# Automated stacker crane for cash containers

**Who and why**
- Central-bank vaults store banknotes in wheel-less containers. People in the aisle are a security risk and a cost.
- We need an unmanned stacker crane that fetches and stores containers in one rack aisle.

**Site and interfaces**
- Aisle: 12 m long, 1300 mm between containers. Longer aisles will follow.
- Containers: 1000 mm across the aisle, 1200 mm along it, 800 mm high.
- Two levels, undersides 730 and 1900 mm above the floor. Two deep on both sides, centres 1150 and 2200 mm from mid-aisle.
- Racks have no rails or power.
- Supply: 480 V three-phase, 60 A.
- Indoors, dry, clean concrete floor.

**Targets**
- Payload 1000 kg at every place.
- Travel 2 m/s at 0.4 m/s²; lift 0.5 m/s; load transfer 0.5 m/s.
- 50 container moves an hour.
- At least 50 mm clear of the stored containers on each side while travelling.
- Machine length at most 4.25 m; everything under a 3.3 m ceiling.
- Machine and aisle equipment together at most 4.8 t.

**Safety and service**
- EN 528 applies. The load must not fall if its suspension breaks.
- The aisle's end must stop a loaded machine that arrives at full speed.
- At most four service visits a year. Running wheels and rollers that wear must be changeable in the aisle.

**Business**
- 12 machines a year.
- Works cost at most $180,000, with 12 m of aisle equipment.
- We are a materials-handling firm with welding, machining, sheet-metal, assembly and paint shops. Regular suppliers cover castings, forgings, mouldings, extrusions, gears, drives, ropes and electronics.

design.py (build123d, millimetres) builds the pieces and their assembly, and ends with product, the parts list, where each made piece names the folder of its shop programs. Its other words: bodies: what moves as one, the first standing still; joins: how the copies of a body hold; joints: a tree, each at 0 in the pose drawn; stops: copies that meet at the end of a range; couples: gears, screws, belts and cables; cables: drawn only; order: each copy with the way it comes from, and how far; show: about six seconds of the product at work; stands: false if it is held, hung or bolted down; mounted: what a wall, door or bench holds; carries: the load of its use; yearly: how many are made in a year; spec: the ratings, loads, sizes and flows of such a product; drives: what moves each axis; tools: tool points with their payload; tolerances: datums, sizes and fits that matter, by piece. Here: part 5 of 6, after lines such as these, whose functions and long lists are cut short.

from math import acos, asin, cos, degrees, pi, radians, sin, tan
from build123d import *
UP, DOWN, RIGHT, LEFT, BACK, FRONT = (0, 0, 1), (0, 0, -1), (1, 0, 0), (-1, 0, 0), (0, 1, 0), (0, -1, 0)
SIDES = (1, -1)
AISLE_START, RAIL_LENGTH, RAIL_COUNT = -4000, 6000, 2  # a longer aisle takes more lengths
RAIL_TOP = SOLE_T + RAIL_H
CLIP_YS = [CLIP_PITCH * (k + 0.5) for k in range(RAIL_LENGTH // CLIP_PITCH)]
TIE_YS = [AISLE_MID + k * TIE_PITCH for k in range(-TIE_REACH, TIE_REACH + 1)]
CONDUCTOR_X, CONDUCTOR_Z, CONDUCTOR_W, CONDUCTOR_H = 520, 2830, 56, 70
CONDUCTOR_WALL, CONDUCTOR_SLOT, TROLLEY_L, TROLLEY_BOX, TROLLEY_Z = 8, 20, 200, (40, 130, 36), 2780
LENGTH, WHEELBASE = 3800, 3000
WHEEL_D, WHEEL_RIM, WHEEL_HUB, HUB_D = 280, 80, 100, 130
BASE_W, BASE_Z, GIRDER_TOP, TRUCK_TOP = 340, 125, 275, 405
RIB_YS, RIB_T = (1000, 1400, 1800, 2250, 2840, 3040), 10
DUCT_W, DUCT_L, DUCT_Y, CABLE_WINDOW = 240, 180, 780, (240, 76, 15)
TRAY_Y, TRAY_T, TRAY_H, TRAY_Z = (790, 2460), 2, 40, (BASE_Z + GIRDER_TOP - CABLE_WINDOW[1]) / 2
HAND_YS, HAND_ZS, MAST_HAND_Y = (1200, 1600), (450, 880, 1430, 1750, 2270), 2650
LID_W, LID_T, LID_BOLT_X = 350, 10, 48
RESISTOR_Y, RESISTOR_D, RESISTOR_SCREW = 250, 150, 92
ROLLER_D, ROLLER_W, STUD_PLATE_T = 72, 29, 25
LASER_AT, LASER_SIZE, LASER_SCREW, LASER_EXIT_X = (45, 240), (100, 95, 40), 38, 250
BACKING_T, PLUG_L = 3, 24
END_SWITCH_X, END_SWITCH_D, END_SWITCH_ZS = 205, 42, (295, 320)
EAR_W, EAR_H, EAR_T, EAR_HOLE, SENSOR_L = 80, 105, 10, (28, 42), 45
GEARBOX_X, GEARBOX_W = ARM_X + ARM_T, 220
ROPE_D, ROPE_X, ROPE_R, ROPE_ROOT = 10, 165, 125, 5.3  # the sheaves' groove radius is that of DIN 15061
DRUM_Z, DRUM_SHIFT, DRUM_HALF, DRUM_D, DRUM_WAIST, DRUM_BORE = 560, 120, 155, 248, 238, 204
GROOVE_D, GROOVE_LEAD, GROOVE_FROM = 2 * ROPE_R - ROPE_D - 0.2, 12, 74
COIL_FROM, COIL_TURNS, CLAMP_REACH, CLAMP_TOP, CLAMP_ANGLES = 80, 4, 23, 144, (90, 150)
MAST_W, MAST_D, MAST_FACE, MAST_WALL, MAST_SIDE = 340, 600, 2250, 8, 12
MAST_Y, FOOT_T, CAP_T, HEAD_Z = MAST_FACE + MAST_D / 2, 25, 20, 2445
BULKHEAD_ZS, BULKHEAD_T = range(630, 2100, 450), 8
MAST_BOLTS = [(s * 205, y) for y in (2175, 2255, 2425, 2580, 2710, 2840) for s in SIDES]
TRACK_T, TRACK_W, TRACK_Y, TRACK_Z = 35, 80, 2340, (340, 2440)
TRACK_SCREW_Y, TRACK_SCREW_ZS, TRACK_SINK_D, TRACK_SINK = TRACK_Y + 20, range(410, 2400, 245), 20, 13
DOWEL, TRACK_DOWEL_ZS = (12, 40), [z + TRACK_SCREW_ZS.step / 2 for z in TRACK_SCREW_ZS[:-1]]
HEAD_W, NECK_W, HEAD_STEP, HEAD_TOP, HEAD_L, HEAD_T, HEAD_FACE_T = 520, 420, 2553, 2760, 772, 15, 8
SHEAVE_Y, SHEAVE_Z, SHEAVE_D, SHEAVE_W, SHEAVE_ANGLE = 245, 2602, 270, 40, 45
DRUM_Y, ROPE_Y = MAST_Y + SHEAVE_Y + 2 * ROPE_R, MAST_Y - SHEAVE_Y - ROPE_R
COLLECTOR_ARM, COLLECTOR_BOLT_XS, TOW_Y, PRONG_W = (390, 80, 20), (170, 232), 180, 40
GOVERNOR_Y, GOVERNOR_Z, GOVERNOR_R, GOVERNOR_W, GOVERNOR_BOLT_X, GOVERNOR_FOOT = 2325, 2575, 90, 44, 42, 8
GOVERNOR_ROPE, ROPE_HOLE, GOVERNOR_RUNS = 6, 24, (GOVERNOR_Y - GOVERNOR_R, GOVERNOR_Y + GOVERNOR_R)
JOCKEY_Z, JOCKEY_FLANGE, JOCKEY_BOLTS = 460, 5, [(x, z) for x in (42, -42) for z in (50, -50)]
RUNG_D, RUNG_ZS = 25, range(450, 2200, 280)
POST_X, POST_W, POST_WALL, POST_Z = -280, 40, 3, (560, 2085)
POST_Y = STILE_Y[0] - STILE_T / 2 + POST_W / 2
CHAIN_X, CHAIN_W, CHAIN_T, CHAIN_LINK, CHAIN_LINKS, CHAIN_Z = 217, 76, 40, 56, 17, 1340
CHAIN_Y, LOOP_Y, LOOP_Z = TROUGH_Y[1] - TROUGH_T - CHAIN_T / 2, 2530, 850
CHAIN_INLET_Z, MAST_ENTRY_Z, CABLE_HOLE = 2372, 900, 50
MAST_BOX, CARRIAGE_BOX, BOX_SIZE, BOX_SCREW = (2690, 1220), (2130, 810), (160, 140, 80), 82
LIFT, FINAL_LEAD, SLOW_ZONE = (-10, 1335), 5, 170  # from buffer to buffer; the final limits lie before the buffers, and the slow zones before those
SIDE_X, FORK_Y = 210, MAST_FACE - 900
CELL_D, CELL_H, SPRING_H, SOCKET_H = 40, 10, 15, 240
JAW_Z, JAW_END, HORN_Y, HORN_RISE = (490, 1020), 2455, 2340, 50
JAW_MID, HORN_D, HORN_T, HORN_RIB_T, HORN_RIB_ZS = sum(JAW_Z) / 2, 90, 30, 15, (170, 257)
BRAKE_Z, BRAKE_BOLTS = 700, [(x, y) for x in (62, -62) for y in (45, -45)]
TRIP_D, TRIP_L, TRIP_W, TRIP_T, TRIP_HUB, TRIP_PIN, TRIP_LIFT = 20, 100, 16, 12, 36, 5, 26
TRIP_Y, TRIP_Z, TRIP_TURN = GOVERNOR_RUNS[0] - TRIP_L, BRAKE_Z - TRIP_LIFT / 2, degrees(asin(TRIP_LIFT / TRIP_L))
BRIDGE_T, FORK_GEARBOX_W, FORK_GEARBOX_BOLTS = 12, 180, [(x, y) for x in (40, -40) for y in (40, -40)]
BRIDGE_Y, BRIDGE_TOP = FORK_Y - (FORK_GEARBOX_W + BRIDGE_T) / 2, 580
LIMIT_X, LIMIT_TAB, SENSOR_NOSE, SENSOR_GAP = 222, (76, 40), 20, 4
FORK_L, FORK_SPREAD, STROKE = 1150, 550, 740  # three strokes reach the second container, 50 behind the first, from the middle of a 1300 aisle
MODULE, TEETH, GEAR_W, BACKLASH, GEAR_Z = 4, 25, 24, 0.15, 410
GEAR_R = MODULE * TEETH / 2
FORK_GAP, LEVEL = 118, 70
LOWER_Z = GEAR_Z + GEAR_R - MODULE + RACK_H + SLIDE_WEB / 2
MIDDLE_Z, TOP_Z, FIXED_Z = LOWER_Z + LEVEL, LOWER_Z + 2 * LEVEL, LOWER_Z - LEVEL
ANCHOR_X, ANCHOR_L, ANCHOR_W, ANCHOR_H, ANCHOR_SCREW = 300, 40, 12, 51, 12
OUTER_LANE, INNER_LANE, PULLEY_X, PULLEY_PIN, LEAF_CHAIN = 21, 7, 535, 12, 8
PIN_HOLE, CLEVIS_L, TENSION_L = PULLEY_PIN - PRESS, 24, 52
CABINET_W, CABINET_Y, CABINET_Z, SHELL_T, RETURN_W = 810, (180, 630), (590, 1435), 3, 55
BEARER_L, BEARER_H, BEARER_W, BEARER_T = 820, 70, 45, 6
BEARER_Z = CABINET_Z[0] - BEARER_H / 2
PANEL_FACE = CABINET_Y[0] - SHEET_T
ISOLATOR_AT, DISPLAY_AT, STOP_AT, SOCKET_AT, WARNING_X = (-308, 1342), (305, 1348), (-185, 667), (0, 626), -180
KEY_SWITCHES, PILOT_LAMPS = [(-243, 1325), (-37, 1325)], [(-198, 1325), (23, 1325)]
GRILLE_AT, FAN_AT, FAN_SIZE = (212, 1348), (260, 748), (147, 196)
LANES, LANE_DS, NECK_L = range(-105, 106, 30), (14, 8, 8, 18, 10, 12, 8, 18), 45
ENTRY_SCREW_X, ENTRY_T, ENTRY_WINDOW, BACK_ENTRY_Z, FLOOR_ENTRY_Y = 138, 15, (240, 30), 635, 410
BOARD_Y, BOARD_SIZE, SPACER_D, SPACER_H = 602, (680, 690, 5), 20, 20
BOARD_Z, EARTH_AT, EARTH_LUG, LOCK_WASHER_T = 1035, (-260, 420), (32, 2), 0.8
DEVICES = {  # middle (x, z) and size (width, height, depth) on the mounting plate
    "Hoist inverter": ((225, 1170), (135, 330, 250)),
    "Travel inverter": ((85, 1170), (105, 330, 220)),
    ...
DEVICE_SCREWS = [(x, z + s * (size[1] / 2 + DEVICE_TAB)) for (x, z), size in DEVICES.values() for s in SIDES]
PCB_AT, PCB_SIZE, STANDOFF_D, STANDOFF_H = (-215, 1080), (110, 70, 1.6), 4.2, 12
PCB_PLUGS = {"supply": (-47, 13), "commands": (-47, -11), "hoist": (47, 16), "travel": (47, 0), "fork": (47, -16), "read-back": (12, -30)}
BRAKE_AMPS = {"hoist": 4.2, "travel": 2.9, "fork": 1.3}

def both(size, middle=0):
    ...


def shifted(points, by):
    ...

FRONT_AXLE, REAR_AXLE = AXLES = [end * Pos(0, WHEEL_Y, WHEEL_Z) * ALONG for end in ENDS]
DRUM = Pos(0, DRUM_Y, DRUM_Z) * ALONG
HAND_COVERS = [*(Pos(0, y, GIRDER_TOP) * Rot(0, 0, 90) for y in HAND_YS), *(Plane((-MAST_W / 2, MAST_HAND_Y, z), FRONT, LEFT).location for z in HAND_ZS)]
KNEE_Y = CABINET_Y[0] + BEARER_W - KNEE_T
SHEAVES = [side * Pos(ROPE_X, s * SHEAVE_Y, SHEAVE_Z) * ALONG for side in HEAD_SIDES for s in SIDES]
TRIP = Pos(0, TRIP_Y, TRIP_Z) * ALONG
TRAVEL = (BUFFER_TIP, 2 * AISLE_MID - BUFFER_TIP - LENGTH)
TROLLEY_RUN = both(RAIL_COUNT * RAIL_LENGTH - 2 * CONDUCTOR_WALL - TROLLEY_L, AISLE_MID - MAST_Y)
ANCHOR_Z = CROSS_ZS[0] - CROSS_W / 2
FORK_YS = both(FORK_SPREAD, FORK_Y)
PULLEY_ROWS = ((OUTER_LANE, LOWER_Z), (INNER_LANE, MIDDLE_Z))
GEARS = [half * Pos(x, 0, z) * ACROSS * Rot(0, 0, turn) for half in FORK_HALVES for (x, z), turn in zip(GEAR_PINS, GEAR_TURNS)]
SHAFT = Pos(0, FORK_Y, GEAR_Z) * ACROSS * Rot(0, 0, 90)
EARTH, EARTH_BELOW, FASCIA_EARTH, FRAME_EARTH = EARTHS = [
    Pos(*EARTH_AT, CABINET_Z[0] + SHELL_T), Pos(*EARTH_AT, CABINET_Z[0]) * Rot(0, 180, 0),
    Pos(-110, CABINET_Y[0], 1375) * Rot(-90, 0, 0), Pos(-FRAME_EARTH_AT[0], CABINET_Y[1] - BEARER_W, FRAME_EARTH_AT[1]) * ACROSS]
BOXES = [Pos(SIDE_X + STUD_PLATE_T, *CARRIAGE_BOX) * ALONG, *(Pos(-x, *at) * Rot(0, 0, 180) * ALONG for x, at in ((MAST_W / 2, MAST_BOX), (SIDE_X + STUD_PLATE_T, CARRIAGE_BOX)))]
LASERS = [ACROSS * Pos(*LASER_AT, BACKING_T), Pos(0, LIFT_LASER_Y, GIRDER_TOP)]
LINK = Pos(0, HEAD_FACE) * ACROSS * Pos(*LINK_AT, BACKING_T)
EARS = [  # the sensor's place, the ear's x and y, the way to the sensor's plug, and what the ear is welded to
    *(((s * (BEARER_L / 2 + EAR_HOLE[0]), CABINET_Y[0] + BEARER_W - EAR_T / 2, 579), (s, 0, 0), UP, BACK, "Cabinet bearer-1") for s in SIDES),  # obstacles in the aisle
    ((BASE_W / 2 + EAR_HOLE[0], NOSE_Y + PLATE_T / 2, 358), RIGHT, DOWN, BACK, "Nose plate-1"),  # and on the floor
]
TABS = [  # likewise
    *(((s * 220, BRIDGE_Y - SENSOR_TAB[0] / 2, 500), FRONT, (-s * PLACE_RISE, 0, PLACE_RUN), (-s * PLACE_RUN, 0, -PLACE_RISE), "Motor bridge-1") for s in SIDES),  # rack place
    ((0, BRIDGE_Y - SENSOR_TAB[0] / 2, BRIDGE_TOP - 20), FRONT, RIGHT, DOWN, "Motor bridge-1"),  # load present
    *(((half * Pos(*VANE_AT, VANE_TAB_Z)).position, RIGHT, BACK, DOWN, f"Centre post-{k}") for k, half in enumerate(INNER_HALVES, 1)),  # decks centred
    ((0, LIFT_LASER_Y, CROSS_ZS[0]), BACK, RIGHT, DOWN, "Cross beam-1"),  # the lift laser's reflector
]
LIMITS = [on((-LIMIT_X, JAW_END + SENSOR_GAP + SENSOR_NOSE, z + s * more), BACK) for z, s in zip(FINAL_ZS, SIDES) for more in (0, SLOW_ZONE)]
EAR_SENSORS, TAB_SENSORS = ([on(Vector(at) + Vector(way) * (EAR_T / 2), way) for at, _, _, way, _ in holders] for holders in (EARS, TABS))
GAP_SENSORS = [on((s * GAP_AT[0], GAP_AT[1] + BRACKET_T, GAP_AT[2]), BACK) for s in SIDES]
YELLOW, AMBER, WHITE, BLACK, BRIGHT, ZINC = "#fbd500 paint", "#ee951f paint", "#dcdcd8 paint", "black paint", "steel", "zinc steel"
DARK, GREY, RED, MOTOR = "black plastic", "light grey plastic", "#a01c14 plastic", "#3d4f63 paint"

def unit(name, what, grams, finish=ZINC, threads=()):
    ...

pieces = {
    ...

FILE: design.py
    **unit("Terminal strip", "plug-in terminal strip on EN 60715 rail", 900, GREY),
}


# Bodies and joints


def copies(name, first, last=None):
    """Copies first to last; or, with one number, that many from the first on."""
    return [f"{name}-{k}" for k in (range(first, last + 1) if last else range(1, first + 1))]


def share(k, each, *names, after=0):
    """The k-th set (from 0) of so many copies of each of these pieces."""
    return [copy for name in names for copy in copies(name, after + k * each + 1, after + (k + 1) * each)]


FORK_NAMES = ("front", "rear")
GEAR_NAMES = [f"{fork} {side} {kind}" for fork in FORK_NAMES for side in ("right", "left") for kind in ("idler", "pinion")]
ANCHOR_SET, ROLLER_SET = ("Chain anchor", "Tension bolt", "Tension nut"), ("Fork roller", "Fork roller nut")
TIES, CLIPS = len(TIE_YS), 2 * RAIL_COUNT * len(CLIP_YS)

base_frame = ["Girder bottom-1", "Girder top-1", "Mast pad-1", "Cable tray-1", *copies("Girder rib", len(RIB_YS)), *copies("Sensor ear", 3), *share(0, 4, "Wheel cheek", "Cabinet knee"),
              *share(0, 2, "Girder web", "Girder end", "Nose plate", "Roller plate", "Hoist cheek", "Torque pin", "Cabinet bearer")]
base_fittings = [*share(0, 1, "Grommet", "Laser plate", "Laser plate bolt", "Aisle end switch", "Braking resistor", "Travel gearmotor", "Hoist gearmotor", "Torque arm", "Hoist arm"),
                 *share(0, 2, "Wheel lid", "Rail scraper", "Bumper plate", "Bumper beam", "Bumper flange", "Distance laser", "Switch screw", "Resistor screw", "Lip seal", "Torque bush"),
                 *share(0, 4, "Rail roller", "Roller nut", "Rail hook", "Scraper bolt", "Housing cap", "Reducer bolt"),
                 *share(0, 6, "Bumper bolt", "Optic screw", "Axle bearing outer", "Bearing housing", "Housing shim"),
                 *share(0, 8, "Lid bolt", "Hook bolt", "Hoist bolt"), *copies("Housing bolt", 24), *copies("Hand hole cover", len(HAND_COVERS)), *copies("Hand hole screw", 4 * len(HAND_COVERS))]
mast = [*share(0, 1, "Mast foot", "Mast front", "Mast back", "Mast right", "Mast left", "Mast cap", "Head floor", "Head roof", "Link plate", "Data link", "Collector arm",
               "Overspeed governor", "Tension pulley", "Beacon post", "Beacon", "Chain trough", "Cable chain"),
        *share(0, 2, "Mast dowel", "Mast track", "Head face", "Arm bolt", "Governor bolt", "Buffer pedestal", "Ladder stile"),
        *share(0, 4, "Mast bulkhead", "Head cheek", "Top roller", "Sheave bearing inner", "Sheave pin", "Keeper plate", "Ladder bracket", "Ladder bolt"),
        *share(0, 4, "Boss", "Top roller nut", "Edge guard", "Limit tab", "Lift limit sensor", "Pulley bolt"), *copies("Track dowel", 2 * len(TRACK_DOWEL_ZS)),
        *share(0, 6, "Head bolt", "Trough bolt"), *share(0, 8, "Sheave spacer", "Keeper bolt", "Face screw"), *copies("Mast bolt", len(MAST_BOLTS)), *copies("Track screw", 2 * len(TRACK_SCREW_ZS)),
        *copies("Ladder rung", len(RUNG_ZS)), *copies("Mast grommet", 3), "Junction box-2"]
cabinet = [*share(0, 1, "Cabinet floor", "Cabinet shell", "Cabinet roof", "Earth stud", "Fascia earth stud", "Frame earth bolt", "Plinth panel", "Lower cover", "Cross band", "Upper cover", "Fascia", "Isolator", "Display",
                  "Stop button", "Service socket", "Warning lamp", "Filter fan", "Panel handle", "Mounting plate", "Brake board", *DEVICES),
           *share(0, 2, "Roof bar", "Key switch", "Pilot lamp", "Handle screw", "Earth nut", "Blanking plate"), *copies("Cable entry", 3), *copies("Entry screw", 6), *copies("Panel nut", 9), *copies("Clinch nut", 26),
           *share(0, 4, "Cabinet bolt", "Cabinet nut", "Fan screw", "Fan nut", "Plate spacer", "Plate bolt", "Standoff", "Board screw", "Earth lock washer", "Earth lug"),
           *copies("Panel screw", 22), *copies("Device screw", len(DEVICE_SCREWS))]

bodies = {
    "aisle": ["Sole plate-1"],
    "crane": base_frame + base_fittings + mast + cabinet,
    "collector": ["Current collector-1"],
    "front wheel": ["Wheel-1", "Idle axle-1", "Hub key-1", "Axle sleeve-1", *share(0, 2, "Axle bearing inner")],
    "rear wheel": ["Wheel-2", "Hub key-2", "Axle sleeve-2", *share(0, 1, "Drive axle", "Reducer key", "Travel output", "End disc", "End bolt"), *share(1, 2, "Axle bearing inner")],
    "drum": [*share(0, 1, "Rope drum", "Drum shaft", "Hoist key", "Hoist output", "Right rope coil", "Left rope coil"), *share(1, 1, "End disc", "End bolt"), "Axle sleeve-3",
             *copies("Drum hub", 2), *share(0, 4, "Rope clamp", "Clamp bolt"), *share(1, 2, "Hub key"), *share(2, 2, "Axle bearing inner")],
    **{f"sheave {k + 1}": share(k, 1, "Sheave", "Sheave bearing outer", "Sheave cover") + share(k, 4, "Cover screw") for k in range(len(SHEAVES))},
    "carriage": [*share(0, 1, "Torsion tube", "Shear web", "Motor bridge", "Chain bracket", "Chain end", "Junction box", "Code reader", "Lift reflector", "Fork gearmotor"),
                 *share(0, 2, "Carriage side", "Roller horn", "Cross beam", "Carriage boom", "Fall brake", "Wedge socket", "Disc springs", "Anchor nut", "Fork centre sensor", "Rope load cell",
                        "Box screw", "Chain bolt", "Trip bush", "Gap bracket", "Carriage grommet", "Centre post", "Lift buffer", "Top buffer"),
                 *share(0, 4, "Boom cap", "Boom knee", "Fork seat", "Side roller", "Side roller nut", "Bridge bolt", "Gap bolt", "Fork sole", "Fork dowel", "Fork spacer", "Fork cheek",
                        "Pinion bearing outer", *ANCHOR_SET),
                 *share(0, 8, "Horn rib", "Carriage roller", "Roller pin", "Roller clamp", "Roller bolt", "Brake bolt", "Fork bolt", "Gear bearing inner", "Gear pin", "Gear sleeve", "Pin bolt", "Glide pad", "Glide shim"),
                 *share(0, 32, *ROLLER_SET), *copies("Glide screw", 16), *copies("Box screw", 5, 6), *copies("Sensor tab", len(TABS)), *copies("Photo sensor", 4, 8)],
    "trip shaft": ["Trip shaft-1", *share(0, 3, "Trip lever", "Trip pin")],
    "fork shaft": ["Fork shaft-1", "Fork output-1", "Fork motor key-1", *share(0, 6, "Fork key", "Set screw"), *share(0, 2, "Drive pinion", "Pinion shaft", "Fork coupling"),
                   *share(0, 4, "Pinion bearing inner", "Circlip")],
    **{name: share(k, 1, "Fork gear", "Gear bearing outer") + share(k, 2, "Gear snap ring") for k, name in enumerate(GEAR_NAMES)},
}
bodies["crane"] += [*copies("Photo sensor", 3), *copies("Box screw", 3, 4)]
for f, fork in enumerate(FORK_NAMES):
    bodies[f"{fork} lower slide"] = [*share(f, 1, "Lower slide", "Fork rack"), *share(f, 6, "Rack screw"), *share(f, 2, "Chain pulley", "Short spacer", "Pulley shim", "Lower pulley pin", "Lower stop pin"),
                                     *share(f, 2, *ANCHOR_SET, after=4), *share(f, 4, "Anchor screw")]
    bodies[f"{fork} middle slide"] = [*share(f, 1, "Middle web"), *share(f, 2, "Middle cheek", "Middle pulley pin", "Middle stop pin", "Medium spacer", "Long spacer"), *share(f, 2, "Chain pulley", after=4),
                                      *share(f, 2, *ANCHOR_SET, after=8), *share(f, 16, *ROLLER_SET, after=32), *share(f, 16, "Glide screw", after=16), *share(f, 8, "Glide pad", "Glide shim", after=8)]
    bodies[f"{fork} top slide"] = [*share(f, 1, "Top slide", "Fork deck"), *share(f, 6, "Deck screw"), *share(f, 2, *ANCHOR_SET, after=12), *share(f, 4, "Anchor screw", after=8)]


def slide(name, carrier, moves, axis, travel, at):
    return {"name": name, "type": "slide", "on": carrier, "moves": moves, "at": list(at), "axis": list(axis), "range": list(travel)}


def hinge(name, carrier, place, axis):
    return {"name": name, "type": "hinge", "on": carrier, "moves": name, "at": list(place.position), "axis": list(axis)}


def couple(follows, drive, follower, driver, **how):
    return {"follows": follows, "drive": drive, "between": [follower, driver], **how}


def pulled(follows, drive, ratio):
    return {"follows": follows, "drive": drive, "ratio": ratio, "cable": True}


def stop(joint, at, *between):
    return {"joint": joint, "at": at, "between": list(between)}


# Track rollers, guide rollers, chain pulleys and the governor rope's two wheels turn on their own bearings, but have no joints here
joints = [
    slide("travel", "aisle", "crane", BACK, TRAVEL, (0, LENGTH / 2, RAIL_TOP)),
    slide("lift", "crane", "carriage", UP, LIFT, (0, TRACK_Y, BRAKE_Z)),
    slide("collector", "aisle", "collector", BACK, TROLLEY_RUN, (CONDUCTOR_X, MAST_Y, CONDUCTOR_Z + CONDUCTOR_H / 2)),
    hinge("trip shaft", "carriage", TRIP, RIGHT) | {"range": [0, TRIP_TURN]},
    hinge("front wheel", "crane", FRONT_AXLE, LEFT),
    hinge("rear wheel", "crane", REAR_AXLE, LEFT),
    hinge("drum", "crane", DRUM, LEFT),
    *(hinge(f"sheave {k}", "crane", place, RIGHT) for k, place in enumerate(SHEAVES, 1)),
    hinge("fork shaft", "carriage", SHAFT, BACK),
    *(hinge(name, "carriage", place, BACK) for name, place in zip(GEAR_NAMES, GEARS)),
]
couples = [
    *(couple(f"{end} wheel", "travel", f"Wheel-{k}", f"Floor rail-{k}", friction=True, ratio=degrees(2 / WHEEL_D)) for k, end in enumerate(FORK_NAMES, 1)),
    *(pulled(name, "lift", -degrees(1 / ROPE_R)) for name in ("drum", *(f"sheave {k + 1}" for k in range(len(SHEAVES))))),
    pulled("collector", "travel", 1),
    # The shaft drives the racks, which pass from the centre pinion to an outer one beyond 571 of stroke; only the centre one is named
    couple("fork shaft", "fork", "Drive pinion-1", "Fork rack-1", ratio=degrees(1 / GEAR_R)),
    couple("rear fork", "fork shaft", "Fork rack-2", "Drive pinion-2", ratio=radians(GEAR_R)),
    *(couple(GEAR_NAMES[k], "fork shaft", f"Fork gear-{k + 1}", f"Drive pinion-{k // 4 + 1}", ratio=-1) for k in range(0, 8, 2)),
    *(couple(GEAR_NAMES[k], GEAR_NAMES[k - 1], f"Fork gear-{k + 1}", f"Fork gear-{k}", ratio=-1) for k in range(1, 8, 2)),
]
stops = [
    # The ranges end where the buffers are touched; their strokes, 200 for the travel and 56 below and 25 above for the lift, lie free beyond that
    stop("travel", TRAVEL[0], "Bumper plate-1", "End buffer-1"),
    stop("travel", TRAVEL[1], "Bumper plate-2", "End buffer-2"),
    stop("lift", LIFT[0], "Lift buffer-1", "Buffer pedestal-1"),
    stop("lift", LIFT[1], "Top buffer-1", "Head floor-1"),
    *(stop("collector", at, "Current collector-1", "Conductor bar-1") for at in TROLLEY_RUN),
    *(stop("trip shaft", at, "Trip lever-1", "Fall brake-1") for at in (0, TRIP_TURN)),
]
STAGES = [["carriage", *(f"{fork} {level} slide" for level in ("lower", "middle", "top"))] for fork in FORK_NAMES]
for f, stages in enumerate(STAGES):
    names = [("fork", "rear fork")[f], *stages[2:]]
    joints += [slide(name, a, b, RIGHT, both(2 * STROKE), (0, FORK_YS[f], z)) for name, a, b, z in zip(names, stages, stages[1:], (LOWER_Z, MIDDLE_Z, TOP_Z))]
    couples += [pulled(names[k + 1], names[k], 1) for k in (0, 1)]
    for s, pin, anchor in ((1, 2 * f + 2, 2 * f + 1), (-1, 2 * f + 1, 2 * f + 2)):
        stops += [stop(names[0], s * STROKE, f"Lower stop pin-{pin}", f"Chain anchor-{anchor}"),
                  stop(names[1], s * STROKE, f"Middle stop pin-{pin}", f"Chain anchor-{anchor + 4}"),
                  stop(names[2], -s * STROKE, f"Chain anchor-{anchor + 12}", f"Middle stop pin-{pin}")]


# Joins: the rail's joint is thermit-welded and ground flush all round, the fascia's stud is stud-welded, and the other welds are MAG; screws and nuts in metal go in with medium thread lock


def welds(piece, *others):
    return [[other, piece, "weld"] for other in others]


def pairs(firsts, seconds, how):
    """Each of the firsts with its own one of the seconds; several firsts may share one."""
    return [[first, seconds[k * len(seconds) // len(firsts)], how] for k, first in enumerate(firsts)]


GIRDER = ["Girder bottom-1", "Girder top-1", *copies("Girder web", 2)]
MAST_WALLS = share(0, 1, "Mast back", "Mast right", "Mast left", "Mast front")
joins = [
    *pairs(copies("Rail clip", CLIPS), copies("Floor rail", RAIL_COUNT), "clamp"),
    *pairs(copies("Guide lug", TIES), copies("Overhead guide", RAIL_COUNT), "weld"),
    *(join for name in ("Floor rail", "Overhead guide") for join in pairs(copies(name, RAIL_COUNT - 1), copies(name, 2, RAIL_COUNT), "weld")),
    *(join for k in (1, 2) for join in [
        *welds(f"Stand foot-{k}", f"Stand plate-{k}", f"Stand gusset-{k}"), *welds(f"Stand plate-{k}", f"Stand gusset-{k}"),
        *welds(f"Girder web-{k}", *GIRDER[:2], *copies("Girder rib", len(RIB_YS))),
        *welds(f"Girder end-{k}", *GIRDER, *share(k - 1, 2, "Wheel cheek")),
        *welds(f"Nose plate-{k}", *share(k - 1, 2, "Wheel cheek")),
        *welds(f"Roller plate-{k}", f"Nose plate-{k}", *share(k - 1, 2, "Wheel cheek")),
        *welds(f"Cabinet bearer-{k}", *share(k - 1, 2, "Cabinet knee")),
        *welds(f"Bumper beam-{k}", f"Bumper plate-{k}", f"Bumper flange-{k}"),
        *welds(f"Ladder stile-{k}", *copies("Ladder rung", len(RUNG_ZS)), *share(k - 1, 2, "Ladder bracket")),
        *welds(f"Carriage side-{k}", f"Carriage boom-{k}", *copies("Cross beam", 2), "Torsion tube-1", "Shear web-1", f"Roller horn-{k}", *share(k - 1, 4, "Horn rib"), *share(k - 1, 2, "Boom knee")),
        *welds(f"Roller horn-{k}", *share(k - 1, 4, "Horn rib")), *welds(f"Cross beam-{k}", "Shear web-1"),
        *welds(f"Carriage boom-{k}", f"Boom cap-{k}", f"Boom cap-{k + 2}", *share(k - 1, 2, "Boom knee"), "Motor bridge-1", f"Fork seat-{k}", f"Fork seat-{k + 2}"),
    ]),
    *welds("Mast pad-1", "Girder top-1", *copies("Hoist cheek", 2)),
    *welds("Wheel cheek-1", "Cabinet knee-2", "Cabinet knee-3"), *welds("Wheel cheek-2", "Cabinet knee-1", "Cabinet knee-4"),
    *welds("Wheel cheek-3", "Torque pin-1"), *welds("Hoist cheek-1", "Torque pin-2"), *welds("Cable tray-1", *copies("Girder rib", 4)),
    *welds("Mast left-1", *copies("Limit tab", 4)), *pairs(copies("Centre post", 2), copies("Fork cheek", 2, 3), "weld"),
    *pairs(copies("Sensor ear", len(EARS)), [ear[-1] for ear in EARS], "weld"), *pairs(copies("Sensor tab", len(TABS)), [tab[-1] for tab in TABS], "weld"),
    *welds("Rope drum-1", *copies("Drum hub", 2)),
    *welds("Mast foot-1", *MAST_WALLS, *copies("Buffer pedestal", 2)), *welds("Mast cap-1", *MAST_WALLS),
    *(join for side in MAST_WALLS[1:3] for join in welds(side, "Mast back-1", "Mast front-1", *copies("Mast bulkhead", 4))),
    *welds("Head floor-1", *copies("Head cheek", 2)), *welds("Head roof-1", *share(0, 4, "Head cheek", "Boss")),
    *welds("Beacon post-1", *copies("Ladder bracket", 2)), *welds("Carriage side-1", "Chain bracket-1"),
    *pairs(copies("Fork spacer", 4), copies("Fork sole", 4), "weld"), *pairs(copies("Chain anchor", 4), copies("Fork spacer", 4), "weld"),
    *(join for k in range(4) for join in welds(f"Fork cheek-{k + 1}", *share(k // 2, 2, "Fork sole", "Fork spacer"))),
    *pairs(copies("Middle cheek", 4), copies("Middle web", 2), "weld"), *pairs(copies("Chain anchor", 9, 12), copies("Middle web", 2), "weld"),
    *welds("Cabinet shell-1", "Cabinet floor-1", "Cabinet roof-1", *copies("Plate spacer", 4)), *welds("Cabinet roof-1", *copies("Roof bar", 2)),
    *welds("Fascia-1", "Fascia earth stud-1"),
    *pairs(copies("Clinch nut", 20), ["Cabinet shell-1"], "press"), *pairs(copies("Clinch nut", 21, 22), ["Cabinet floor-1"], "press"),
    *pairs(copies("Clinch nut", 23, 26), ["Plinth panel-1"], "press"),
    *pairs(copies("Axle bearing inner", 6), share(0, 1, "Idle axle", "Drive axle", "Drum shaft"), "press"),
    *pairs(copies("Torque bush", 2), ["Torque arm-1", "Hoist arm-1"], "press"),
    *pairs(copies("Trip bush", 2), copies("Carriage side", 2), "press"), *pairs(copies("Trip pin", 3), copies("Trip lever", 3), "press"),
    *pairs(copies("Track dowel", 2 * len(TRACK_DOWEL_ZS)), copies("Mast track", 2), "press"), *pairs(copies("Fork dowel", 4), copies("Fork seat", 4), "press"),
    *pairs(copies("Circlip", 4), copies("Pinion shaft", 2), "snap"), *pairs(copies("Edge guard", 4), copies("Mast bulkhead", 4), "press"),
    *pairs(copies("Carriage grommet", 2), copies("Carriage side", 2), "press"),
    *pairs(copies("Housing cap", 4), [f"Bearing housing-{k}" for k in (1, 2, 4, 6)], "press"),
    *pairs(copies("Lip seal", 2), ["Bearing housing-3", "Bearing housing-5"], "press"),
    *pairs(copies("Sheave bearing outer", 4), copies("Sheave", 4), "press"),
    *pairs(copies("Gear bearing outer", 8), copies("Fork gear", 8), "press"), *pairs(copies("Gear snap ring", 16), copies("Gear bearing outer", 8), "snap"),
    *pairs(copies("Mast dowel", 2), ["Mast pad-1"], "press"),
    *pairs(copies("Lower pulley pin", 4), copies("Lower slide", 2), "press"), *pairs(copies("Middle pulley pin", 4), copies("Middle cheek", 4), "press"),
    *pairs(copies("Lower stop pin", 4), copies("Lower slide", 2), "press"), *pairs(copies("Middle stop pin", 4), copies("Middle web", 2), "press"),
    *pairs(copies("Standoff", 4), ["Mounting plate-1"], "press"), ["Beacon-1", "Beacon post-1", "press"], ["Grommet-1", "Bumper beam-1", "press"],
    *pairs(copies("Mast grommet", 3), ["Mast right-1", "Head cheek-1", "Head cheek-3"], "press"),
    *pairs(["Right rope coil-1", "Left rope coil-1"], ["Rope drum-1"], "linked"),
]


# Ropes, chains and cables


def lead(d, body, start, *moves, finish="black rubber"):
    """A cable in straight runs with bends between them; each move names the coordinate at which its run ends."""
    corners = [Vector(start)]
    for axis, value in zip(moves[::2], moves[1::2]):
        corners.append(Vector(*(value if name == axis else old for name, old in zip("xyz", corners[-1]))))
    runs = [b - a for a, b in zip(corners, corners[1:])]
    room = [run.length * (0.9 if k in (0, len(runs) - 1) else 0.49) for k, run in enumerate(runs)]
    ways = [run.normalized() for run in runs]
    points = [(corners[0], ways[0])]
    for k, corner in enumerate(corners[1:-1]):
        radius = min(4 * d, room[k], room[k + 1])
        points += [(corner - ways[k] * radius, ways[k]), (corner + ways[k + 1] * radius, ways[k + 1])]
    return {"d": d, "finish": finish, "through": [[body, list(point), list(way)] for point, way in points + [(corners[-1], ways[-1])]]}


def terminal(name, side, across=0, depth=0.6):
    """A terminal on top of (1) or under (-1) a device in the cabinet."""
    (x, z), (_, height, deep) = DEVICES[name]
    return x + across, BOARD_Y - depth * deep, z + side * height / 2


def behind(at):
    return at[0], PANEL_FACE + NECK_L, at[1]


def on_board(name):
    """A plug of the brake board."""
    (x, z), = shifted([PCB_PLUGS[name]], PCB_AT)
    return x, BOARD_Y + BOARD_SIZE[2] - STANDOFF_H - PCB_SIZE[2], z


def wire(d, start, *moves, to, by):
    """In the cabinet: after its own moves it runs to its end along the axes `by`, in that order."""
    return lead(d, "crane", start, *moves, *(word for axis in by for word in (axis, to["xyz".index(axis)])), finish="black rubber" if d > 5 else "blue rubber")


def plug(place, z=SENSOR_L):
    return tuple((place * Pos(0, 0, z)).position)


def trunk(lane, start, inside, outside, finish="black rubber"):
    """From the cabinet down in front of the load, along the girder's tray and up into the mast."""
    return lead(LANE_DS[lane], "crane", start, *inside, "y", DUCT_Y - 60, "z", TRAY_Z + 13, "y", MAST_Y, *outside, finish=finish)


def joined(cable, *points):
    return cable | {"through": [*cable["through"], *points]}


def to_carriage(cable, x, *moves):
    """On from the cable chain's fixed run, round its loop, and over the side plate to the outside of the carriage."""
    return joined(cable, *lead(cable["d"], "carriage", (x, LOOP_Y, LOOP_Z - CHAIN_LINK), "z", JAW_Z[1] + 25, "y", 2425, *moves)["through"])


def to_strip(lane, level, start, *moves):
    """Past the hot resistor, across to its lane, and up through the cabinet's floor to the terminal strip."""
    (_, z), (_, _, depth) = DEVICES["Terminal strip"]
    return lead(5, "crane", start, *moves, "y", FLOOR_ENTRY_Y - 35, "z", level, "x", LANES[lane], "y", FLOOR_ENTRY_Y, "z", z, "y", BOARD_Y - depth)


def to_box(k, start, *moves):
    """The k-th lead through the side plate's grommet into the carriage's junction box."""
    y, z = CARRIAGE_BOX
    return lead(5, "carriage", start, *moves, "z", z + 8 * (k % 4 - 1.5), "y", y + 8 * (k // 4 - 1), "x", SIDE_X + STUD_PLATE_T)


def to_mast_box(k, start, *moves):
    """The k-th lead along the inside of the mast, and through its wall into the junction box."""
    y, z = MAST_BOX
    return lead(5, "crane", start, *moves, "y", MAST_Y - 22, "z", z + 12 * (k % 2 - 0.5), "y", y + 12 * (k // 2 - 0.5), "x", -MAST_W / 2)


def governor_rope():
    """An endless loop from the trip lever: up before the mast, down inside it."""
    (front, back), r = GOVERNOR_RUNS, GOVERNOR_R
    way = [(front, GOVERNOR_Z, UP), (GOVERNOR_Y, GOVERNOR_Z + r, BACK), (back, GOVERNOR_Z, DOWN), (back, JOCKEY_Z, DOWN), (GOVERNOR_Y, JOCKEY_Z - r, FRONT), (front, JOCKEY_Z, UP)]
    first, last = (["trip shaft", (0, front, TRIP_Z + s * TRIP_W / 2), UP] for s in SIDES)
    return {"d": GOVERNOR_ROPE, "finish": BRIGHT, "through": [first, *(["crane", (0, y, z), heading] for y, z, heading in way), last]}


def tow_chain(s):
    """It hangs slack enough for the mast's head to sway 25 either way."""
    return {"d": 5, "finish": ZINC, "through": [["crane", (CONDUCTOR_X, MAST_Y + s * TOW_Y, HEAD_TOP + COLLECTOR_ARM[2]), UP],
                                                ["collector", (CONDUCTOR_X, MAST_Y + s * TROLLEY_BOX[1] / 2, TROLLEY_Z + TROLLEY_BOX[2] / 2), (0, -s, 0)]]}


def hoist_rope(s):
    x, back, top = s * ROPE_X, DRUM_Y - ROPE_R, SHEAVE_Z + ROPE_R
    coil = s * (COIL_FROM + COIL_TURNS * GROOVE_LEAD)
    way = [((coil, back, DRUM_Z + ROPE_R), UP), ((x, back, SHEAVE_Z), UP), ((x, MAST_Y + SHEAVE_Y, top), FRONT),
           ((x, MAST_Y - SHEAVE_Y, top), FRONT), ((x, ROPE_Y, SHEAVE_Z), DOWN)]
    return {"d": ROPE_D, "finish": BRIGHT, "through": [["drum", (coil, back, DRUM_Z), UP], *(["crane", point, heading] for point, heading in way), ["carriage", (x, ROPE_Y, ANCHOR_Z + SOCKET_H), DOWN]]}


def leaf_chain(stages, y, z, s):
    """From the stage below, round the pulley at the end of this one, to the stage above."""
    (below, this, above), end, r = stages, s * (ANCHOR_L / 2 + CLEVIS_L - ANCHOR_X), LEVEL / 2
    return {"d": LEAF_CHAIN, "finish": "blackened steel", "through": [
        [below, (end, y, z - r), (s, 0, 0)], [this, (s * PULLEY_X, y, z - r), (s, 0, 0)], [this, (s * (PULLEY_X + r), y, z), UP],
        [this, (s * PULLEY_X, y, z + r), (-s, 0, 0)], [above, (end, y, z + r), (-s, 0, 0)]]}


POWER, SIGNAL, GREEN_YELLOW = "orange rubber", "grey rubber", "#8fb81c rubber"
EARTH_LEAD, BELOW_LEAD, FASCIA_LEAD, FRAME_LEAD = ((place * Pos(0, EARTH_LUG[0], LOCK_WASHER_T + 5)).position for place in EARTHS)
MOTOR_LEADS = {"hoist": terminal("Hoist inverter", -1, 0, 0.7), "travel": terminal("Travel inverter", -1, -15, 0.75), "fork": terminal("Fork inverter", -1, 0, 0.75)}
TRAVEL_X, HOIST_X = -GEARBOX_X - GEARBOX_W / 2, DRUM_SHIFT + GEARBOX_X + GEARBOX_W / 2
FORK_MOTOR_Y = BRIDGE_Y + BRIDGE_T + FORK_GEARBOX_W / 2
# Rails: 480 V three-phase and earth, 50 A: conductor bar, collector, feeder, isolator, breaker, contactor pair, fuse block, the three inverters.
#        24 V, 20 A: the power supply behind the breaker and its own fuses, for controllers, brake board, sensors, lamps and fan.
# Hoist motor (27 A, 48 A peak), travel motor (11 A, 21 A peak), fork motor (3 A, 6 A peak): each from its own inverter, by a hybrid cable of 4 x 6, 2.5 or 1.5 mm2.
# The three inverters' DC links are joined, and the braking resistor hangs on the hoist inverter's chopper.
# The 24 V brakes (4.2, 2.9 and 1.3 A): power supply, brake contactor pair, brake board, a pair in each motor's cable. Each inverter commands its own brake; the safety controller reads each output back.
# Hoist and travel encoders: their own cables to their inverters, and on to the safety controller.
# Fork encoder, carriage sensors, code reader, load cells and the fall brakes' switches: the carriage's junction box, on the bus cable.
# Lift limits, lift laser, the switches of governor and tension pulley, beacon and radio: the mast's junction box. Travel laser, aisle sensors, end switch and warning lamp: the terminal strip.
# The fall brakes need no current: at 0.7 m/s the governor grips its rope, which lifts the trip levers and sets both wedges.
# The safety controller checks the travel laser against the encoder, and trips if the crane is too fast to stop before the aisle's end, or the lift exceeds 0.1 m/s in a slow zone.
# It also trips on the stop button, end switch, final lift limits, load cells, governor, tension pulley and fall brakes, and allows travel only with both decks centred and both gap beams free.
# A trip drops the main contactors, the inverters' torque and the brake contactors.
# Ties hold the runs to the tray and the mast's bulkheads, by the hand holes, and clips hold the others each 300 mm; they are left out
# The cores of one circuit, out and back, are drawn as one lead
cables = [
    *(hoist_rope(s) for s in SIDES),
    governor_rope(),
    *(tow_chain(s) for s in SIDES),
    {"d": CHAIN_T, "finish": DARK, "through": [["crane", (CHAIN_X, CHAIN_Y, CHAIN_Z), DOWN], ["carriage", (CHAIN_X, LOOP_Y, LOOP_Z - CHAIN_LINK), UP]]},
    *(leaf_chain(stages[k:k + 3], y + s * lane, z, s) for stages, y in zip(STAGES, FORK_YS) for k, (lane, z) in enumerate(PULLEY_ROWS) for s in SIDES),
    trunk(0, MOTOR_LEADS["travel"], ("z", 725, "x", LANES[0], "z", BACK_ENTRY_Z), ("z", MAST_ENTRY_Z, "y", 3240, "x", TRAVEL_X, "z", 701), POWER),  # travel motor
    trunk(1, terminal("Travel inverter", -1, -40), ("z", 695, "x", LANES[1], "z", BACK_ENTRY_Z), ("z", MAST_ENTRY_Z, "y", 3100, "z", 1012, "x", TRAVEL_X, "y", 3362), SIGNAL),  # its encoder
    trunk(2, terminal("Terminal strip", -1, LANES[2]), ("z", BACK_ENTRY_Z), ("z", MAST_BOX[1], "y", MAST_BOX[0], "x", -MAST_W / 2)),  # mast junction box
    joined(trunk(3, behind(ISOLATOR_AT), ("y", 350, "z", BACK_ENTRY_Z, "x", LANES[3]), ("z", SHEAVE_Z, "x", CONDUCTOR_X - 180)), ["collector", (CONDUCTOR_X, MAST_Y, TROLLEY_Z), UP]),  # feeder
    to_carriage(trunk(4, terminal("Terminal strip", -1, LANES[4]), ("z", BACK_ENTRY_Z), ("z", 2200, "y", CHAIN_Y, "z", CHAIN_INLET_Z - 10, "x", CHAIN_X - 12, "z", CHAIN_Z)),
                CHAIN_X - 12, "x", 290, "z", JAW_MID + 25, "y", CARRIAGE_BOX[0] + BOX_SIZE[0] / 2),  # bus and 24 V

    to_carriage(trunk(5, MOTOR_LEADS["fork"], ("z", 715, "x", LANES[5], "z", BACK_ENTRY_Z), ("z", 2200, "y", CHAIN_Y, "z", CHAIN_INLET_Z + 10, "x", CHAIN_X + 4, "z", CHAIN_Z), POWER),
                CHAIN_X + 4, "x", 333, "z", JAW_MID - HORN_RIB_ZS[0], "y", 2040, "x", 243, "y", 1765, "z", 470, "x", 160, "z", 352, "y", 1465, "z", 590, "y", FORK_MOTOR_Y + 48),  # fork motor
    trunk(6, terminal("Hoist inverter", -1, -45), ("z", 695, "x", LANES[6], "z", BACK_ENTRY_Z), ("z", MAST_ENTRY_Z, "y", DRUM_Y, "z", 1465, "x", HOIST_X - 38), SIGNAL),  # hoist encoder
    trunk(7, MOTOR_LEADS["hoist"], ("z", BACK_ENTRY_Z, "x", LANES[7]), ("z", MAST_ENTRY_Z, "y", 3235, "z", 1030, "x", HOIST_X - 85), POWER),  # hoist motor

    wire(10, Vector(behind(ISOLATOR_AT)) + (10, -10, 0), "x", -262, "z", 1000, to=terminal("Main breaker", 1, 3), by="yz"),
    wire(10, terminal("Main breaker", -1), "z", 795, to=terminal("Main contactor", -1), by="xz"),
    wire(10, terminal("Main contactor", 1), "z", 988, to=terminal("Fuse block", 1), by="xz"),
    wire(10, terminal("Fuse block", 1, 57.5), "z", 1400, to=terminal("Hoist inverter", 1), by="xyz"),
    wire(8, terminal("Fuse block", 1, -67.5), "z", 1385, to=terminal("Travel inverter", 1), by="xyz"),
    wire(7, terminal("Fuse block", 1, -67.5, 0.4), "z", 1320, to=terminal("Fork inverter", 1), by="xyz"),
    wire(6, terminal("Main breaker", -1, -15, 0.75), "z", 780, to=terminal("Fuse block", -1, 75), by="xz"),
    wire(6, terminal("Fuse block", 1, 80), "z", 970, to=terminal("Power supply", 1), by="xz"),
    wire(12, (LANES[7], RESISTOR_Y + RESISTOR_D / 2, TRUCK_TOP + LID_T + 20), "y", FLOOR_ENTRY_Y, "z", 880, to=terminal("Hoist inverter", -1, 45), by="xz"),  # braking resistor
    wire(8, terminal("Hoist inverter", 1, -45, 0.44), "z", 1370, to=terminal("Travel inverter", 1, 35), by="xz"),  # DC link
    wire(7, terminal("Travel inverter", 1, -35, 0.5), "z", 1365, to=terminal("Fork inverter", 1, 30), by="xz"),  # DC link
    wire(6, FASCIA_LEAD, "z", 1300, "y", 400, to=terminal("Terminal strip", 0, -150, 1), by="xzy") | {"finish": GREEN_YELLOW},  # the fascia's earth
    lead(6, "crane", BELOW_LEAD, "y", 510, "x", FRAME_LEAD.X, "y", FRAME_LEAD.Y, "z", FRAME_LEAD.Z, finish=GREEN_YELLOW),  # the base frame's earth
    lead(6, "crane", EARTH_LEAD, "y", 480, "z", 745, "y", 580, "x", -200, finish=GREEN_YELLOW),  # earth terminals of the strip
    lead(6, "crane", EARTH_LEAD, "y", 480, "x", -350, "z", ISOLATOR_AT[1], "y", 212, "x", ISOLATOR_AT[0] - 10, finish=GREEN_YELLOW),  # the feeder's earth, at the isolator's PE terminal
    wire(5, terminal("Power supply", -1, 15, 0.25), "z", 795, to=terminal("Terminal strip", 1, 180), by="xz"),
    wire(5, terminal("Terminal strip", 1, -60), to=terminal("Safety controller", -1), by="z"),
    wire(5, terminal("Terminal strip", 1, -118), "z", 1180, to=terminal("Motion controller", -1, 60), by="xz"),
    wire(4, terminal("Safety controller", 1, -30), "z", 950, to=terminal("Main contactor", 1, 30), by="xz"),  # contactor coils
    wire(4, terminal("Safety controller", -1, 30, 0.4), "z", 812, to=terminal("Brake contactor", 1, -30), by="xz"),  # brake contactor coils
    wire(6, terminal("Power supply", -1, -10, 0.45), to=terminal("Brake contactor", 1), by="z"),
    wire(6, terminal("Brake contactor", -1), "z", 675, "x", -229, "z", 990, "x", -325, to=on_board("supply"), by="zxy"),
    wire(4, on_board("read-back"), "y", 558, "z", 975, to=terminal("Safety controller", 1, -10), by="xz"),
    *(wire(4, terminal("Safety controller", 1, 20 - 12 * k, 0.5), "z", 960 + 12 * k, to=terminal(f"{axis} inverter", -1, -30), by="xz") for k, axis in enumerate(("Hoist", "Travel"))),  # encoders
    *(wire(4, terminal("Safety controller", 1, 35 - 12 * k, 0.2), "z", 955 + 12 * k, to=terminal(f"{axis.title()} inverter", -1, 30), by="xz") for k, axis in enumerate(BRAKE_AMPS)),  # safe torque off
    *(wire(5, on_board(axis), "y", 500 + 12 * k, "x", -132, "z", 965 - 8 * k, to=tuple(Vector(MOTOR_LEADS[axis]) - (14, 0, 0)), by="xyz") for k, axis in enumerate(BRAKE_AMPS)),  # to the brake pins of the motor plugs
    *(wire(4, terminal("Motion controller", 1, 20 * k, 0.3), "z", 1380 - 12 * k, to=terminal(f"{axis.title()} inverter", 1), by="xz") for k, axis in enumerate(BRAKE_AMPS)),  # drive bus
    *(wire(4, on_board("commands"), "y", 570, "z", 1020, "x", -150, "y", 480 - 6 * k, "z", 982, to=terminal(f"{axis.title()} inverter", -1, 15), by="xz") for k, axis in enumerate(BRAKE_AMPS)),  # brake contacts
    *(wire(4, behind(at), "y", 290 + 8 * k, "z", 1190 - 6 * k, to=terminal("Motion controller", -1, (-60, -30, 0, 30)[k]), by="xyz") for k, at in enumerate(sorted(KEY_SWITCHES + PILOT_LAMPS))),
    wire(5, behind(DISPLAY_AT), "y", 330, to=terminal("Motion controller", 1, -30), by="xyz"),
    wire(5, behind(SOCKET_AT), "y", 270, "z", 1150, to=terminal("Motion controller", -1, 45), by="xyz"),  # service socket
    wire(5, behind(STOP_AT), "y", 522, "z", 805, to=terminal("Safety controller", -1, -30), by="xz"),
    wire(4, (FAN_AT[0], PANEL_FACE + 55, FAN_AT[1]), "y", 380, "x", 150, to=terminal("Terminal strip", 0, depth=1), by="y"),

    to_strip(4, 545, plug(EAR_SENSORS[0])),
    to_strip(0, 545, plug(EAR_SENSORS[1])),
    to_strip(6, 520, plug(EAR_SENSORS[2])),
    to_strip(1, 510, (-END_SWITCH_X, KNEE_Y, 400)),
    to_strip(2, 520, (WARNING_X, CABINET_Y[0] + BEARER_W - BEARER_T + NECK_L, BEARER_Z)),
    to_strip(5, 530, plug(LASERS[0], -PLUG_L), "y", 62, "x", LASER_EXIT_X, "y", 180, "z", 366),

    *(lead(5, "crane", plug(place), "y", 2565 - 15 * (k % 2), "z", MAST_BOX[1] + (-20, -40, 20, 40)[k], "y", MAST_BOX[0] - BOX_SIZE[0] / 2) for k, place in enumerate(LIMITS)),
    lead(5, "crane", (POST_X, POST_Y + 25, POST_Z[1] + 20), "y", 2645, "x", -LIMIT_X, "z", MAST_BOX[1] + BOX_SIZE[1] / 2),  # beacon
    to_mast_box(0, plug(LASERS[1], -PLUG_L), "z", 215, "x", -90),
    to_mast_box(1, plug(LINK, -PLUG_L), "y", 2460, "x", -10),
    to_mast_box(2, (-GOVERNOR_W / 2, GOVERNOR_Y, JOCKEY_Z + 45), "x", -60),
    to_mast_box(3, (-GOVERNOR_W / 2, GOVERNOR_Y + 30, GOVERNOR_Z - 50), "x", -42),

    to_box(0, (460, FORK_MOTOR_Y + 38, GEAR_Z + 60), "y", 1485, "x", 202, "z", 305, "y", 2030),  # fork encoder
    to_box(1, plug(TAB_SENSORS[0]), "x", 145, "z", 380, "x", 182, "z", 290, "y", 2030),
    to_box(2, plug(TAB_SENSORS[1]), "x", 120, "z", 365, "x", 182, "z", 275, "y", 2045),
    to_box(3, plug(TAB_SENSORS[2]), "z", 470, "x", 202, "z", 260, "y", 2060),
    to_box(4, plug(TAB_SENSORS[3]), "z", 520, "y", 1246, "x", 192, "z", 290, "y", 2030),
    to_box(5, plug(TAB_SENSORS[4]), "z", 380, "x", 202, "z", 275, "y", 2045),
    to_box(6, plug(GAP_SENSORS[1]), "y", 2110, "x", -262, "z", 730, "y", 2010, "x", 150),
    *(to_box(k, (s * ROPE_X, ROPE_Y - CELL_D / 2, ANCHOR_Z - CELL_H / 2), "y", 2065) for k, s in enumerate(SIDES, 7)),  # load cells
    *(to_box(k, (s * 186, GOVERNOR_RUNS[0] - 20, BRAKE_Z), "y", 2166, "z", BRAKE_Z + 50, "y", 2085) for k, s in enumerate(SIDES, 9)),  # the fall brakes' switches
    lead(5, "carriage", plug(GAP_SENSORS[0]), "y", 2170, "x", 265, "z", CARRIAGE_BOX[1] - BOX_SIZE[1] / 2),
    lead(5, "carriage", tuple(BOXES[2].position), "x", SIDE_X + STUD_PLATE_T),  # code reader
]


# Order of assembly


def put(names, way=UP, travel=60, **more):
    return {"put": [names] if isinstance(names, str) else names, "from": list(way), "travel": travel, **more}


def led(names, *path):
    return {"put": [names] if isinstance(names, str) else names, "path": [list(move) for move in path]}


def group(name, *steps):
    return {"group": name, "steps": list(steps)}


def opposite(way):
    return tuple(-v for v in way)


def axle_steps(k, axle, keys, way):
    """The k-th axle goes in from the side, through cheeks and hub; sleeve, bearings and housings follow."""
    steps = [group(axle, put(f"{axle}-1"), put(keys, FRONT if k == 1 else BACK)), put(f"@{axle}", way, 900), put(f"Axle sleeve-{k + 1}", opposite(way), 100)]
    for n, side in ((2 * k, way), (2 * k + 1, opposite(way))):
        steps += [put(share(n, 1, "Axle bearing inner", "Axle bearing outer"), side, 320), *(put(share(n, 1, name), side, 320) for name in ("Housing shim", "Bearing housing")),
                  put(share(n, 4, "Housing bolt"), side)]
    return steps


def drive_steps(k, axis, way, key, arm, bolts):
    return [group(axis, put(arm), put(share(k, 1, "Torque bush"), opposite(way)), put(share(0, 1, f"{axis} gearmotor", f"{axis} output"), way), put(bolts, opposite(way))),
            put(share(k, 1, "Lip seal"), way, 280), put(key, (FRONT, BACK)[k]), put(f"@{axis}", way, 260), put(share(k, 1, "End disc"), way), put(share(k, 1, "End bolt"), way)]


def roller_steps(row, side, way):
    """One row of rollers and glide pads on the inside of a cheek; the first four rows are the fixed ones."""
    rollers, nuts = (share(row, 8, name) if row < 4 else share(row, 4, name, after=16) for name in ROLLER_SET)
    return [led(rollers, Vector(side) * -38, Vector(way) * 60), *(put(share(row, 2, name), way) for name in ("Glide shim", "Glide pad")), put(nuts + share(row, 4, "Glide screw"), side)]


def tension_steps(f, stage):
    return [step for k, way in enumerate((RIGHT, LEFT), 4 * stage + 2 * f) for step in (put(share(k, 1, "Tension bolt"), opposite(way)), put(share(k, 1, "Tension nut"), way, 20))]


def earth_steps(k, way):
    return [put(f"Earth lock washer-{k}", way), put(f"Earth lug-{k}", way)]


def fork_steps(f):
    """The slides run in from the end; pulleys, stop pins and gears follow, and shut them in."""
    halves, fork = list(zip((2 * f, 2 * f + 1), (FRONT, BACK), (RIGHT, LEFT))), FORK_NAMES[f]
    steps = [put(share(f, 2, "Fork sole")), put(share(f, 2, "Fork spacer")), put(share(f, 2, "Chain anchor")), *(put(share(h, 1, "Fork cheek"), side) for h, side, _ in halves)]
    outward = (FRONT, BACK)[f]
    steps += [put(share(f, 1, "Centre post"), opposite(outward)), put(f"Sensor tab-{f + 4}"), put(share(f, 1, "Fork centre sensor"), DOWN, 30)]
    middle = [put(share(f, 1, "Middle web")), put(share(f, 2, "Chain anchor", after=8), DOWN), *(put(share(h, 1, "Middle cheek"), side) for h, side, _ in halves)]
    for h, side, _ in halves:
        steps += roller_steps(h, side, UP)
        middle += roller_steps(2 * h + 4, side, DOWN) + roller_steps(2 * h + 5, side, UP)
    steps += [
        *tension_steps(f, 0),
        group(f"{fork} lower", put(share(f, 1, "Lower slide")), put(share(f, 2, "Chain anchor", after=4)), put(share(f, 4, "Anchor screw"), DOWN, 80),
              put(share(f, 1, "Fork rack"), DOWN), put(share(f, 6, "Rack screw"), UP, 80), *tension_steps(f, 1)),
        put(f"@{fork} lower", RIGHT, FORK_L + 20),
        group(f"{fork} middle", *middle, *tension_steps(f, 2)), put(f"@{fork} middle", RIGHT, FORK_L + 20),
        group(f"{fork} top", put(share(f, 1, "Top slide")), put(share(f, 2, "Chain anchor", after=12), DOWN), put(share(f, 4, "Anchor screw", after=8)), *tension_steps(f, 3)),
        put(f"@{fork} top", RIGHT, FORK_L + 20),
        *(put([f"Chain pulley-{h + 1}", f"Chain pulley-{h + 5}"], end, 100) for h, _, end in halves),
        *(put([f"Short spacer-{h + 1}", f"Medium spacer-{h + 1}", f"Long spacer-{h + 1}", f"Pulley shim-{h + 1}"], end, 100) for h, _, end in halves),
        put(share(f, 2, "Lower pulley pin", "Middle pulley pin"), FRONT, 160), put(share(f, 2, "Lower stop pin"), DOWN, 120), put(share(f, 2, "Middle stop pin"), UP, 120),
        put(share(f, 1, "Fork deck")), put(share(f, 6, "Deck screw")),
    ]
    train = [put(f"Drive pinion-{f + 1}")]
    for k, side in enumerate((FRONT, FRONT, BACK, BACK), 4 * f):
        train += [group(GEAR_NAMES[k], put(share(k, 1, "Fork gear")), put(share(k, 1, "Gear bearing inner", "Gear bearing outer"), side),
                        put(share(2 * k, 1, "Gear snap ring"), side), put(share(2 * k + 1, 1, "Gear snap ring"), opposite(side)), put(share(k, 1, "Gear sleeve"), opposite(side))),
                  put(f"@{GEAR_NAMES[k]}", opposite(side), 100)]
    steps += [group(f"{fork} gear train", *train), put(f"@{fork} gear train", DOWN, 130)]
    for h, side, _ in halves:
        steps += [put(share(h, 2, "Gear pin"), side, 160), put(share(h, 2, "Pin bolt"), opposite(side))]
    steps += [group(f"{fork} pinion shaft", put(share(f, 1, "Pinion shaft")), put(f"Fork key-{2 * f + 1}")), put(f"@{fork} pinion shaft", outward, 220)]
    for k, way in enumerate((outward, opposite(outward)), 2 * f):
        steps += [put(share(k, 1, "Pinion bearing inner", "Pinion bearing outer"), way), put(share(k, 1, "Circlip"), way)]
    return group(f"{fork} fork", *steps, put(f"Fork key-{2 * f + 2}", UP, 10), put(share(f, 1, "Set screw"), DOWN))


ENDWAYS, SIDEWAYS = list(enumerate((FRONT, BACK))), list(enumerate((RIGHT, LEFT)))
base_steps = [
    put("Girder bottom-1"), put(copies("Girder web", 2)), put(copies("Girder rib", len(RIB_YS)), UP, 150), put("Cable tray-1", FRONT, 1850), put("Girder top-1"),
    *(put(share(k, n, name), way) for name, n in (("Girder end", 1), ("Wheel cheek", 2), ("Nose plate", 1)) for k, way in ENDWAYS),
    put(copies("Roller plate", 2), DOWN), put("Mast pad-1", UP, 150), put(copies("Hoist cheek", 2), UP, 150), put("Torque pin-1", LEFT, 80), put("Torque pin-2", RIGHT),
    put(["Cabinet knee-1", "Cabinet knee-4"], LEFT, 80), put(["Cabinet knee-2", "Cabinet knee-3"], RIGHT, 80), put(copies("Cabinet bearer", 2)),
    put(["Sensor ear-1", "Sensor ear-3"], RIGHT), put("Sensor ear-2", LEFT),
]
drum_steps = [put("Rope drum-1"), *(put(share(k, 1, "Drum hub"), way, 80) for k, way in SIDEWAYS)]
mast_steps = [put("Mast back-1"), put(MAST_WALLS[1:3], FRONT), put(copies("Mast bulkhead", 4), FRONT, MAST_D), put("Mast front-1", FRONT), put("Mast foot-1", DOWN), put("Mast cap-1"),
              put(copies("Buffer pedestal", 2), FRONT, 100), put(copies("Limit tab", 4), LEFT), put(copies("Lift limit sensor", 4), BACK, 400),
              led("Mast grommet-1", (-160, 0, 0), (0, MAST_Y - CHAIN_Y, 0), (0, 0, 200)),
              *(led(f"Edge guard-{k}", (0, 0, HAND_ZS[k] - z), (0, MAST_HAND_Y - MAST_Y, 0), (-400, 0, 0)) for k, z in enumerate(BULKHEAD_ZS, 1)),
              *(put(share(k, n, name), way) for name, n in (("Mast track", 1), ("Track screw", len(TRACK_SCREW_ZS)), ("Track dowel", len(TRACK_DOWEL_ZS))) for k, way in SIDEWAYS),
              put("Tension pulley-1", FRONT, 200), put(copies("Pulley bolt", 4), FRONT), put(copies("Hand hole cover", 3, 7), LEFT), put(copies("Hand hole screw", 9, 28), LEFT)]
carriage_steps = [
    put("Carriage side-1"), put([*copies("Cross beam", 2), "Torsion tube-1"], LEFT), put("Carriage side-2", LEFT), put("Shear web-1", BACK),
    *(put(share(k, 1, "Carriage boom") + share(k, 1, "Roller horn"), way) for k, way in SIDEWAYS), *(put(share(k, 4, "Horn rib") + share(k, 2, "Boom knee"), way, 130) for k, way in SIDEWAYS),
    put(copies("Boom cap", 2), FRONT), put(copies("Boom cap", 3, 4), BACK), put(["Motor bridge-1", *copies("Fork seat", 4)]), put("Chain bracket-1", BACK),
    put(copies("Sensor tab", 3), FRONT), put("Sensor tab-6", DOWN),
    led(copies("Wedge socket", 2), (0, 0, 200), (0, -200, 0)), put(copies("Rope load cell", 2), DOWN), put(copies("Disc springs", 2), DOWN), put(copies("Anchor nut", 2), DOWN),
    put(copies("Lift buffer", 2), DOWN), put(copies("Top buffer", 2)),
    *(led(share(k, 2, "Side roller"), (0, -64, 0), Vector(way) * 150) for k, way in SIDEWAYS), put(copies("Side roller nut", 4), BACK),
    *(put(share(k, 1, "Trip bush", "Carriage grommet"), opposite(way), 26) for k, way in SIDEWAYS),
    put(copies("Trip lever", 3), FRONT, 250), put("Trip shaft-1", RIGHT, 480), put(copies("Trip pin", 3)),
    *(step for k, way in SIDEWAYS for step in (
        put(share(k, 4, "Roller pin"), way), led(share(k, 4, "Carriage roller") + share(k, 1, "Fall brake"), Vector(way) * -30, (0, 300, 0)), put(f"Photo sensor-{k + 4}", TABS[k][3], 30),
        put(share(k, 4, "Roller clamp"), opposite(way)), put(share(k, 4, "Roller bolt", "Brake bolt"), way, 80), put(share(k, 1, "Gap bracket"), way), put(share(k, 2, "Gap bolt"), way))),
    put(["Photo sensor-6", "Lift reflector-1", "Chain end-1"], DOWN, 30), put(copies("Chain bolt", 2)), put(copies("Photo sensor", 7, 8), BACK, 30),
    put("Junction box-1", RIGHT), put(copies("Box screw", 2), RIGHT), put("Code reader-1", LEFT), put(copies("Box screw", 5, 6), LEFT),
    put(["Fork gearmotor-1", "Fork output-1"], UP, 300), put(copies("Bridge bolt", 4), FRONT),
    group("cross shaft", put("Fork shaft-1"), put([*copies("Fork key", 5, 6), "Fork motor key-1"])), put("@cross shaft", FRONT, 300),
    *(step for k, way in ENDWAYS for step in (put(share(k, 1, "Fork coupling"), way), fork_steps(k), led(f"@{FORK_NAMES[k]} fork", Vector(way) * 42, (0, 0, 300)))),
    put(copies("Fork bolt", 8)), put(copies("Fork dowel", 4)), put(copies("Set screw", 3, 6), DOWN),
]
head_steps = [
    put("Head floor-1"), put(copies("Head cheek", 2)), put("Head roof-1"), put(copies("Head cheek", 3, 4), DOWN), put(copies("Boss", 4)), put(copies("Top roller", 4), UP, 100), put(copies("Top roller nut", 4), DOWN),
    *(step for k, (way, end) in enumerate(((RIGHT, BACK), (RIGHT, FRONT), (LEFT, FRONT), (LEFT, BACK))) for step in (
        group(f"sheave {k + 1}", put(share(k, 1, "Sheave")), put(share(k, 1, "Sheave bearing inner", "Sheave bearing outer"), way), put(share(k, 1, "Sheave cover"), way),
              put(share(k, 4, "Cover screw"), way), put(f"Sheave spacer-{2 * k + 1}", way), put(f"Sheave spacer-{2 * k + 2}", opposite(way))),
        put(f"@sheave {k + 1}", end, 300), put(share(k, 1, "Sheave pin"), way, 90), led(share(k, 1, "Keeper plate"), (0, 0, 10), Vector(way) * 80), put(share(k, 2, "Keeper bolt"), way))),
    led("Mast grommet-2", (-30, 0, 0), (0, -HEAD_L, 0)), put("Mast grommet-3", RIGHT), put("Overspeed governor-1", FRONT, 300), put(copies("Governor bolt", 2), UP, 360),
    *(put(share(k, n, name), way) for name, n in (("Head face", 1), ("Face screw", 4)) for k, way in ENDWAYS),
    put("Link plate-1", FRONT), put("Data link-1", FRONT), put(copies("Optic screw", 5, 6), FRONT),
    put("Collector arm-1"), put(copies("Arm bolt", 2)),
]
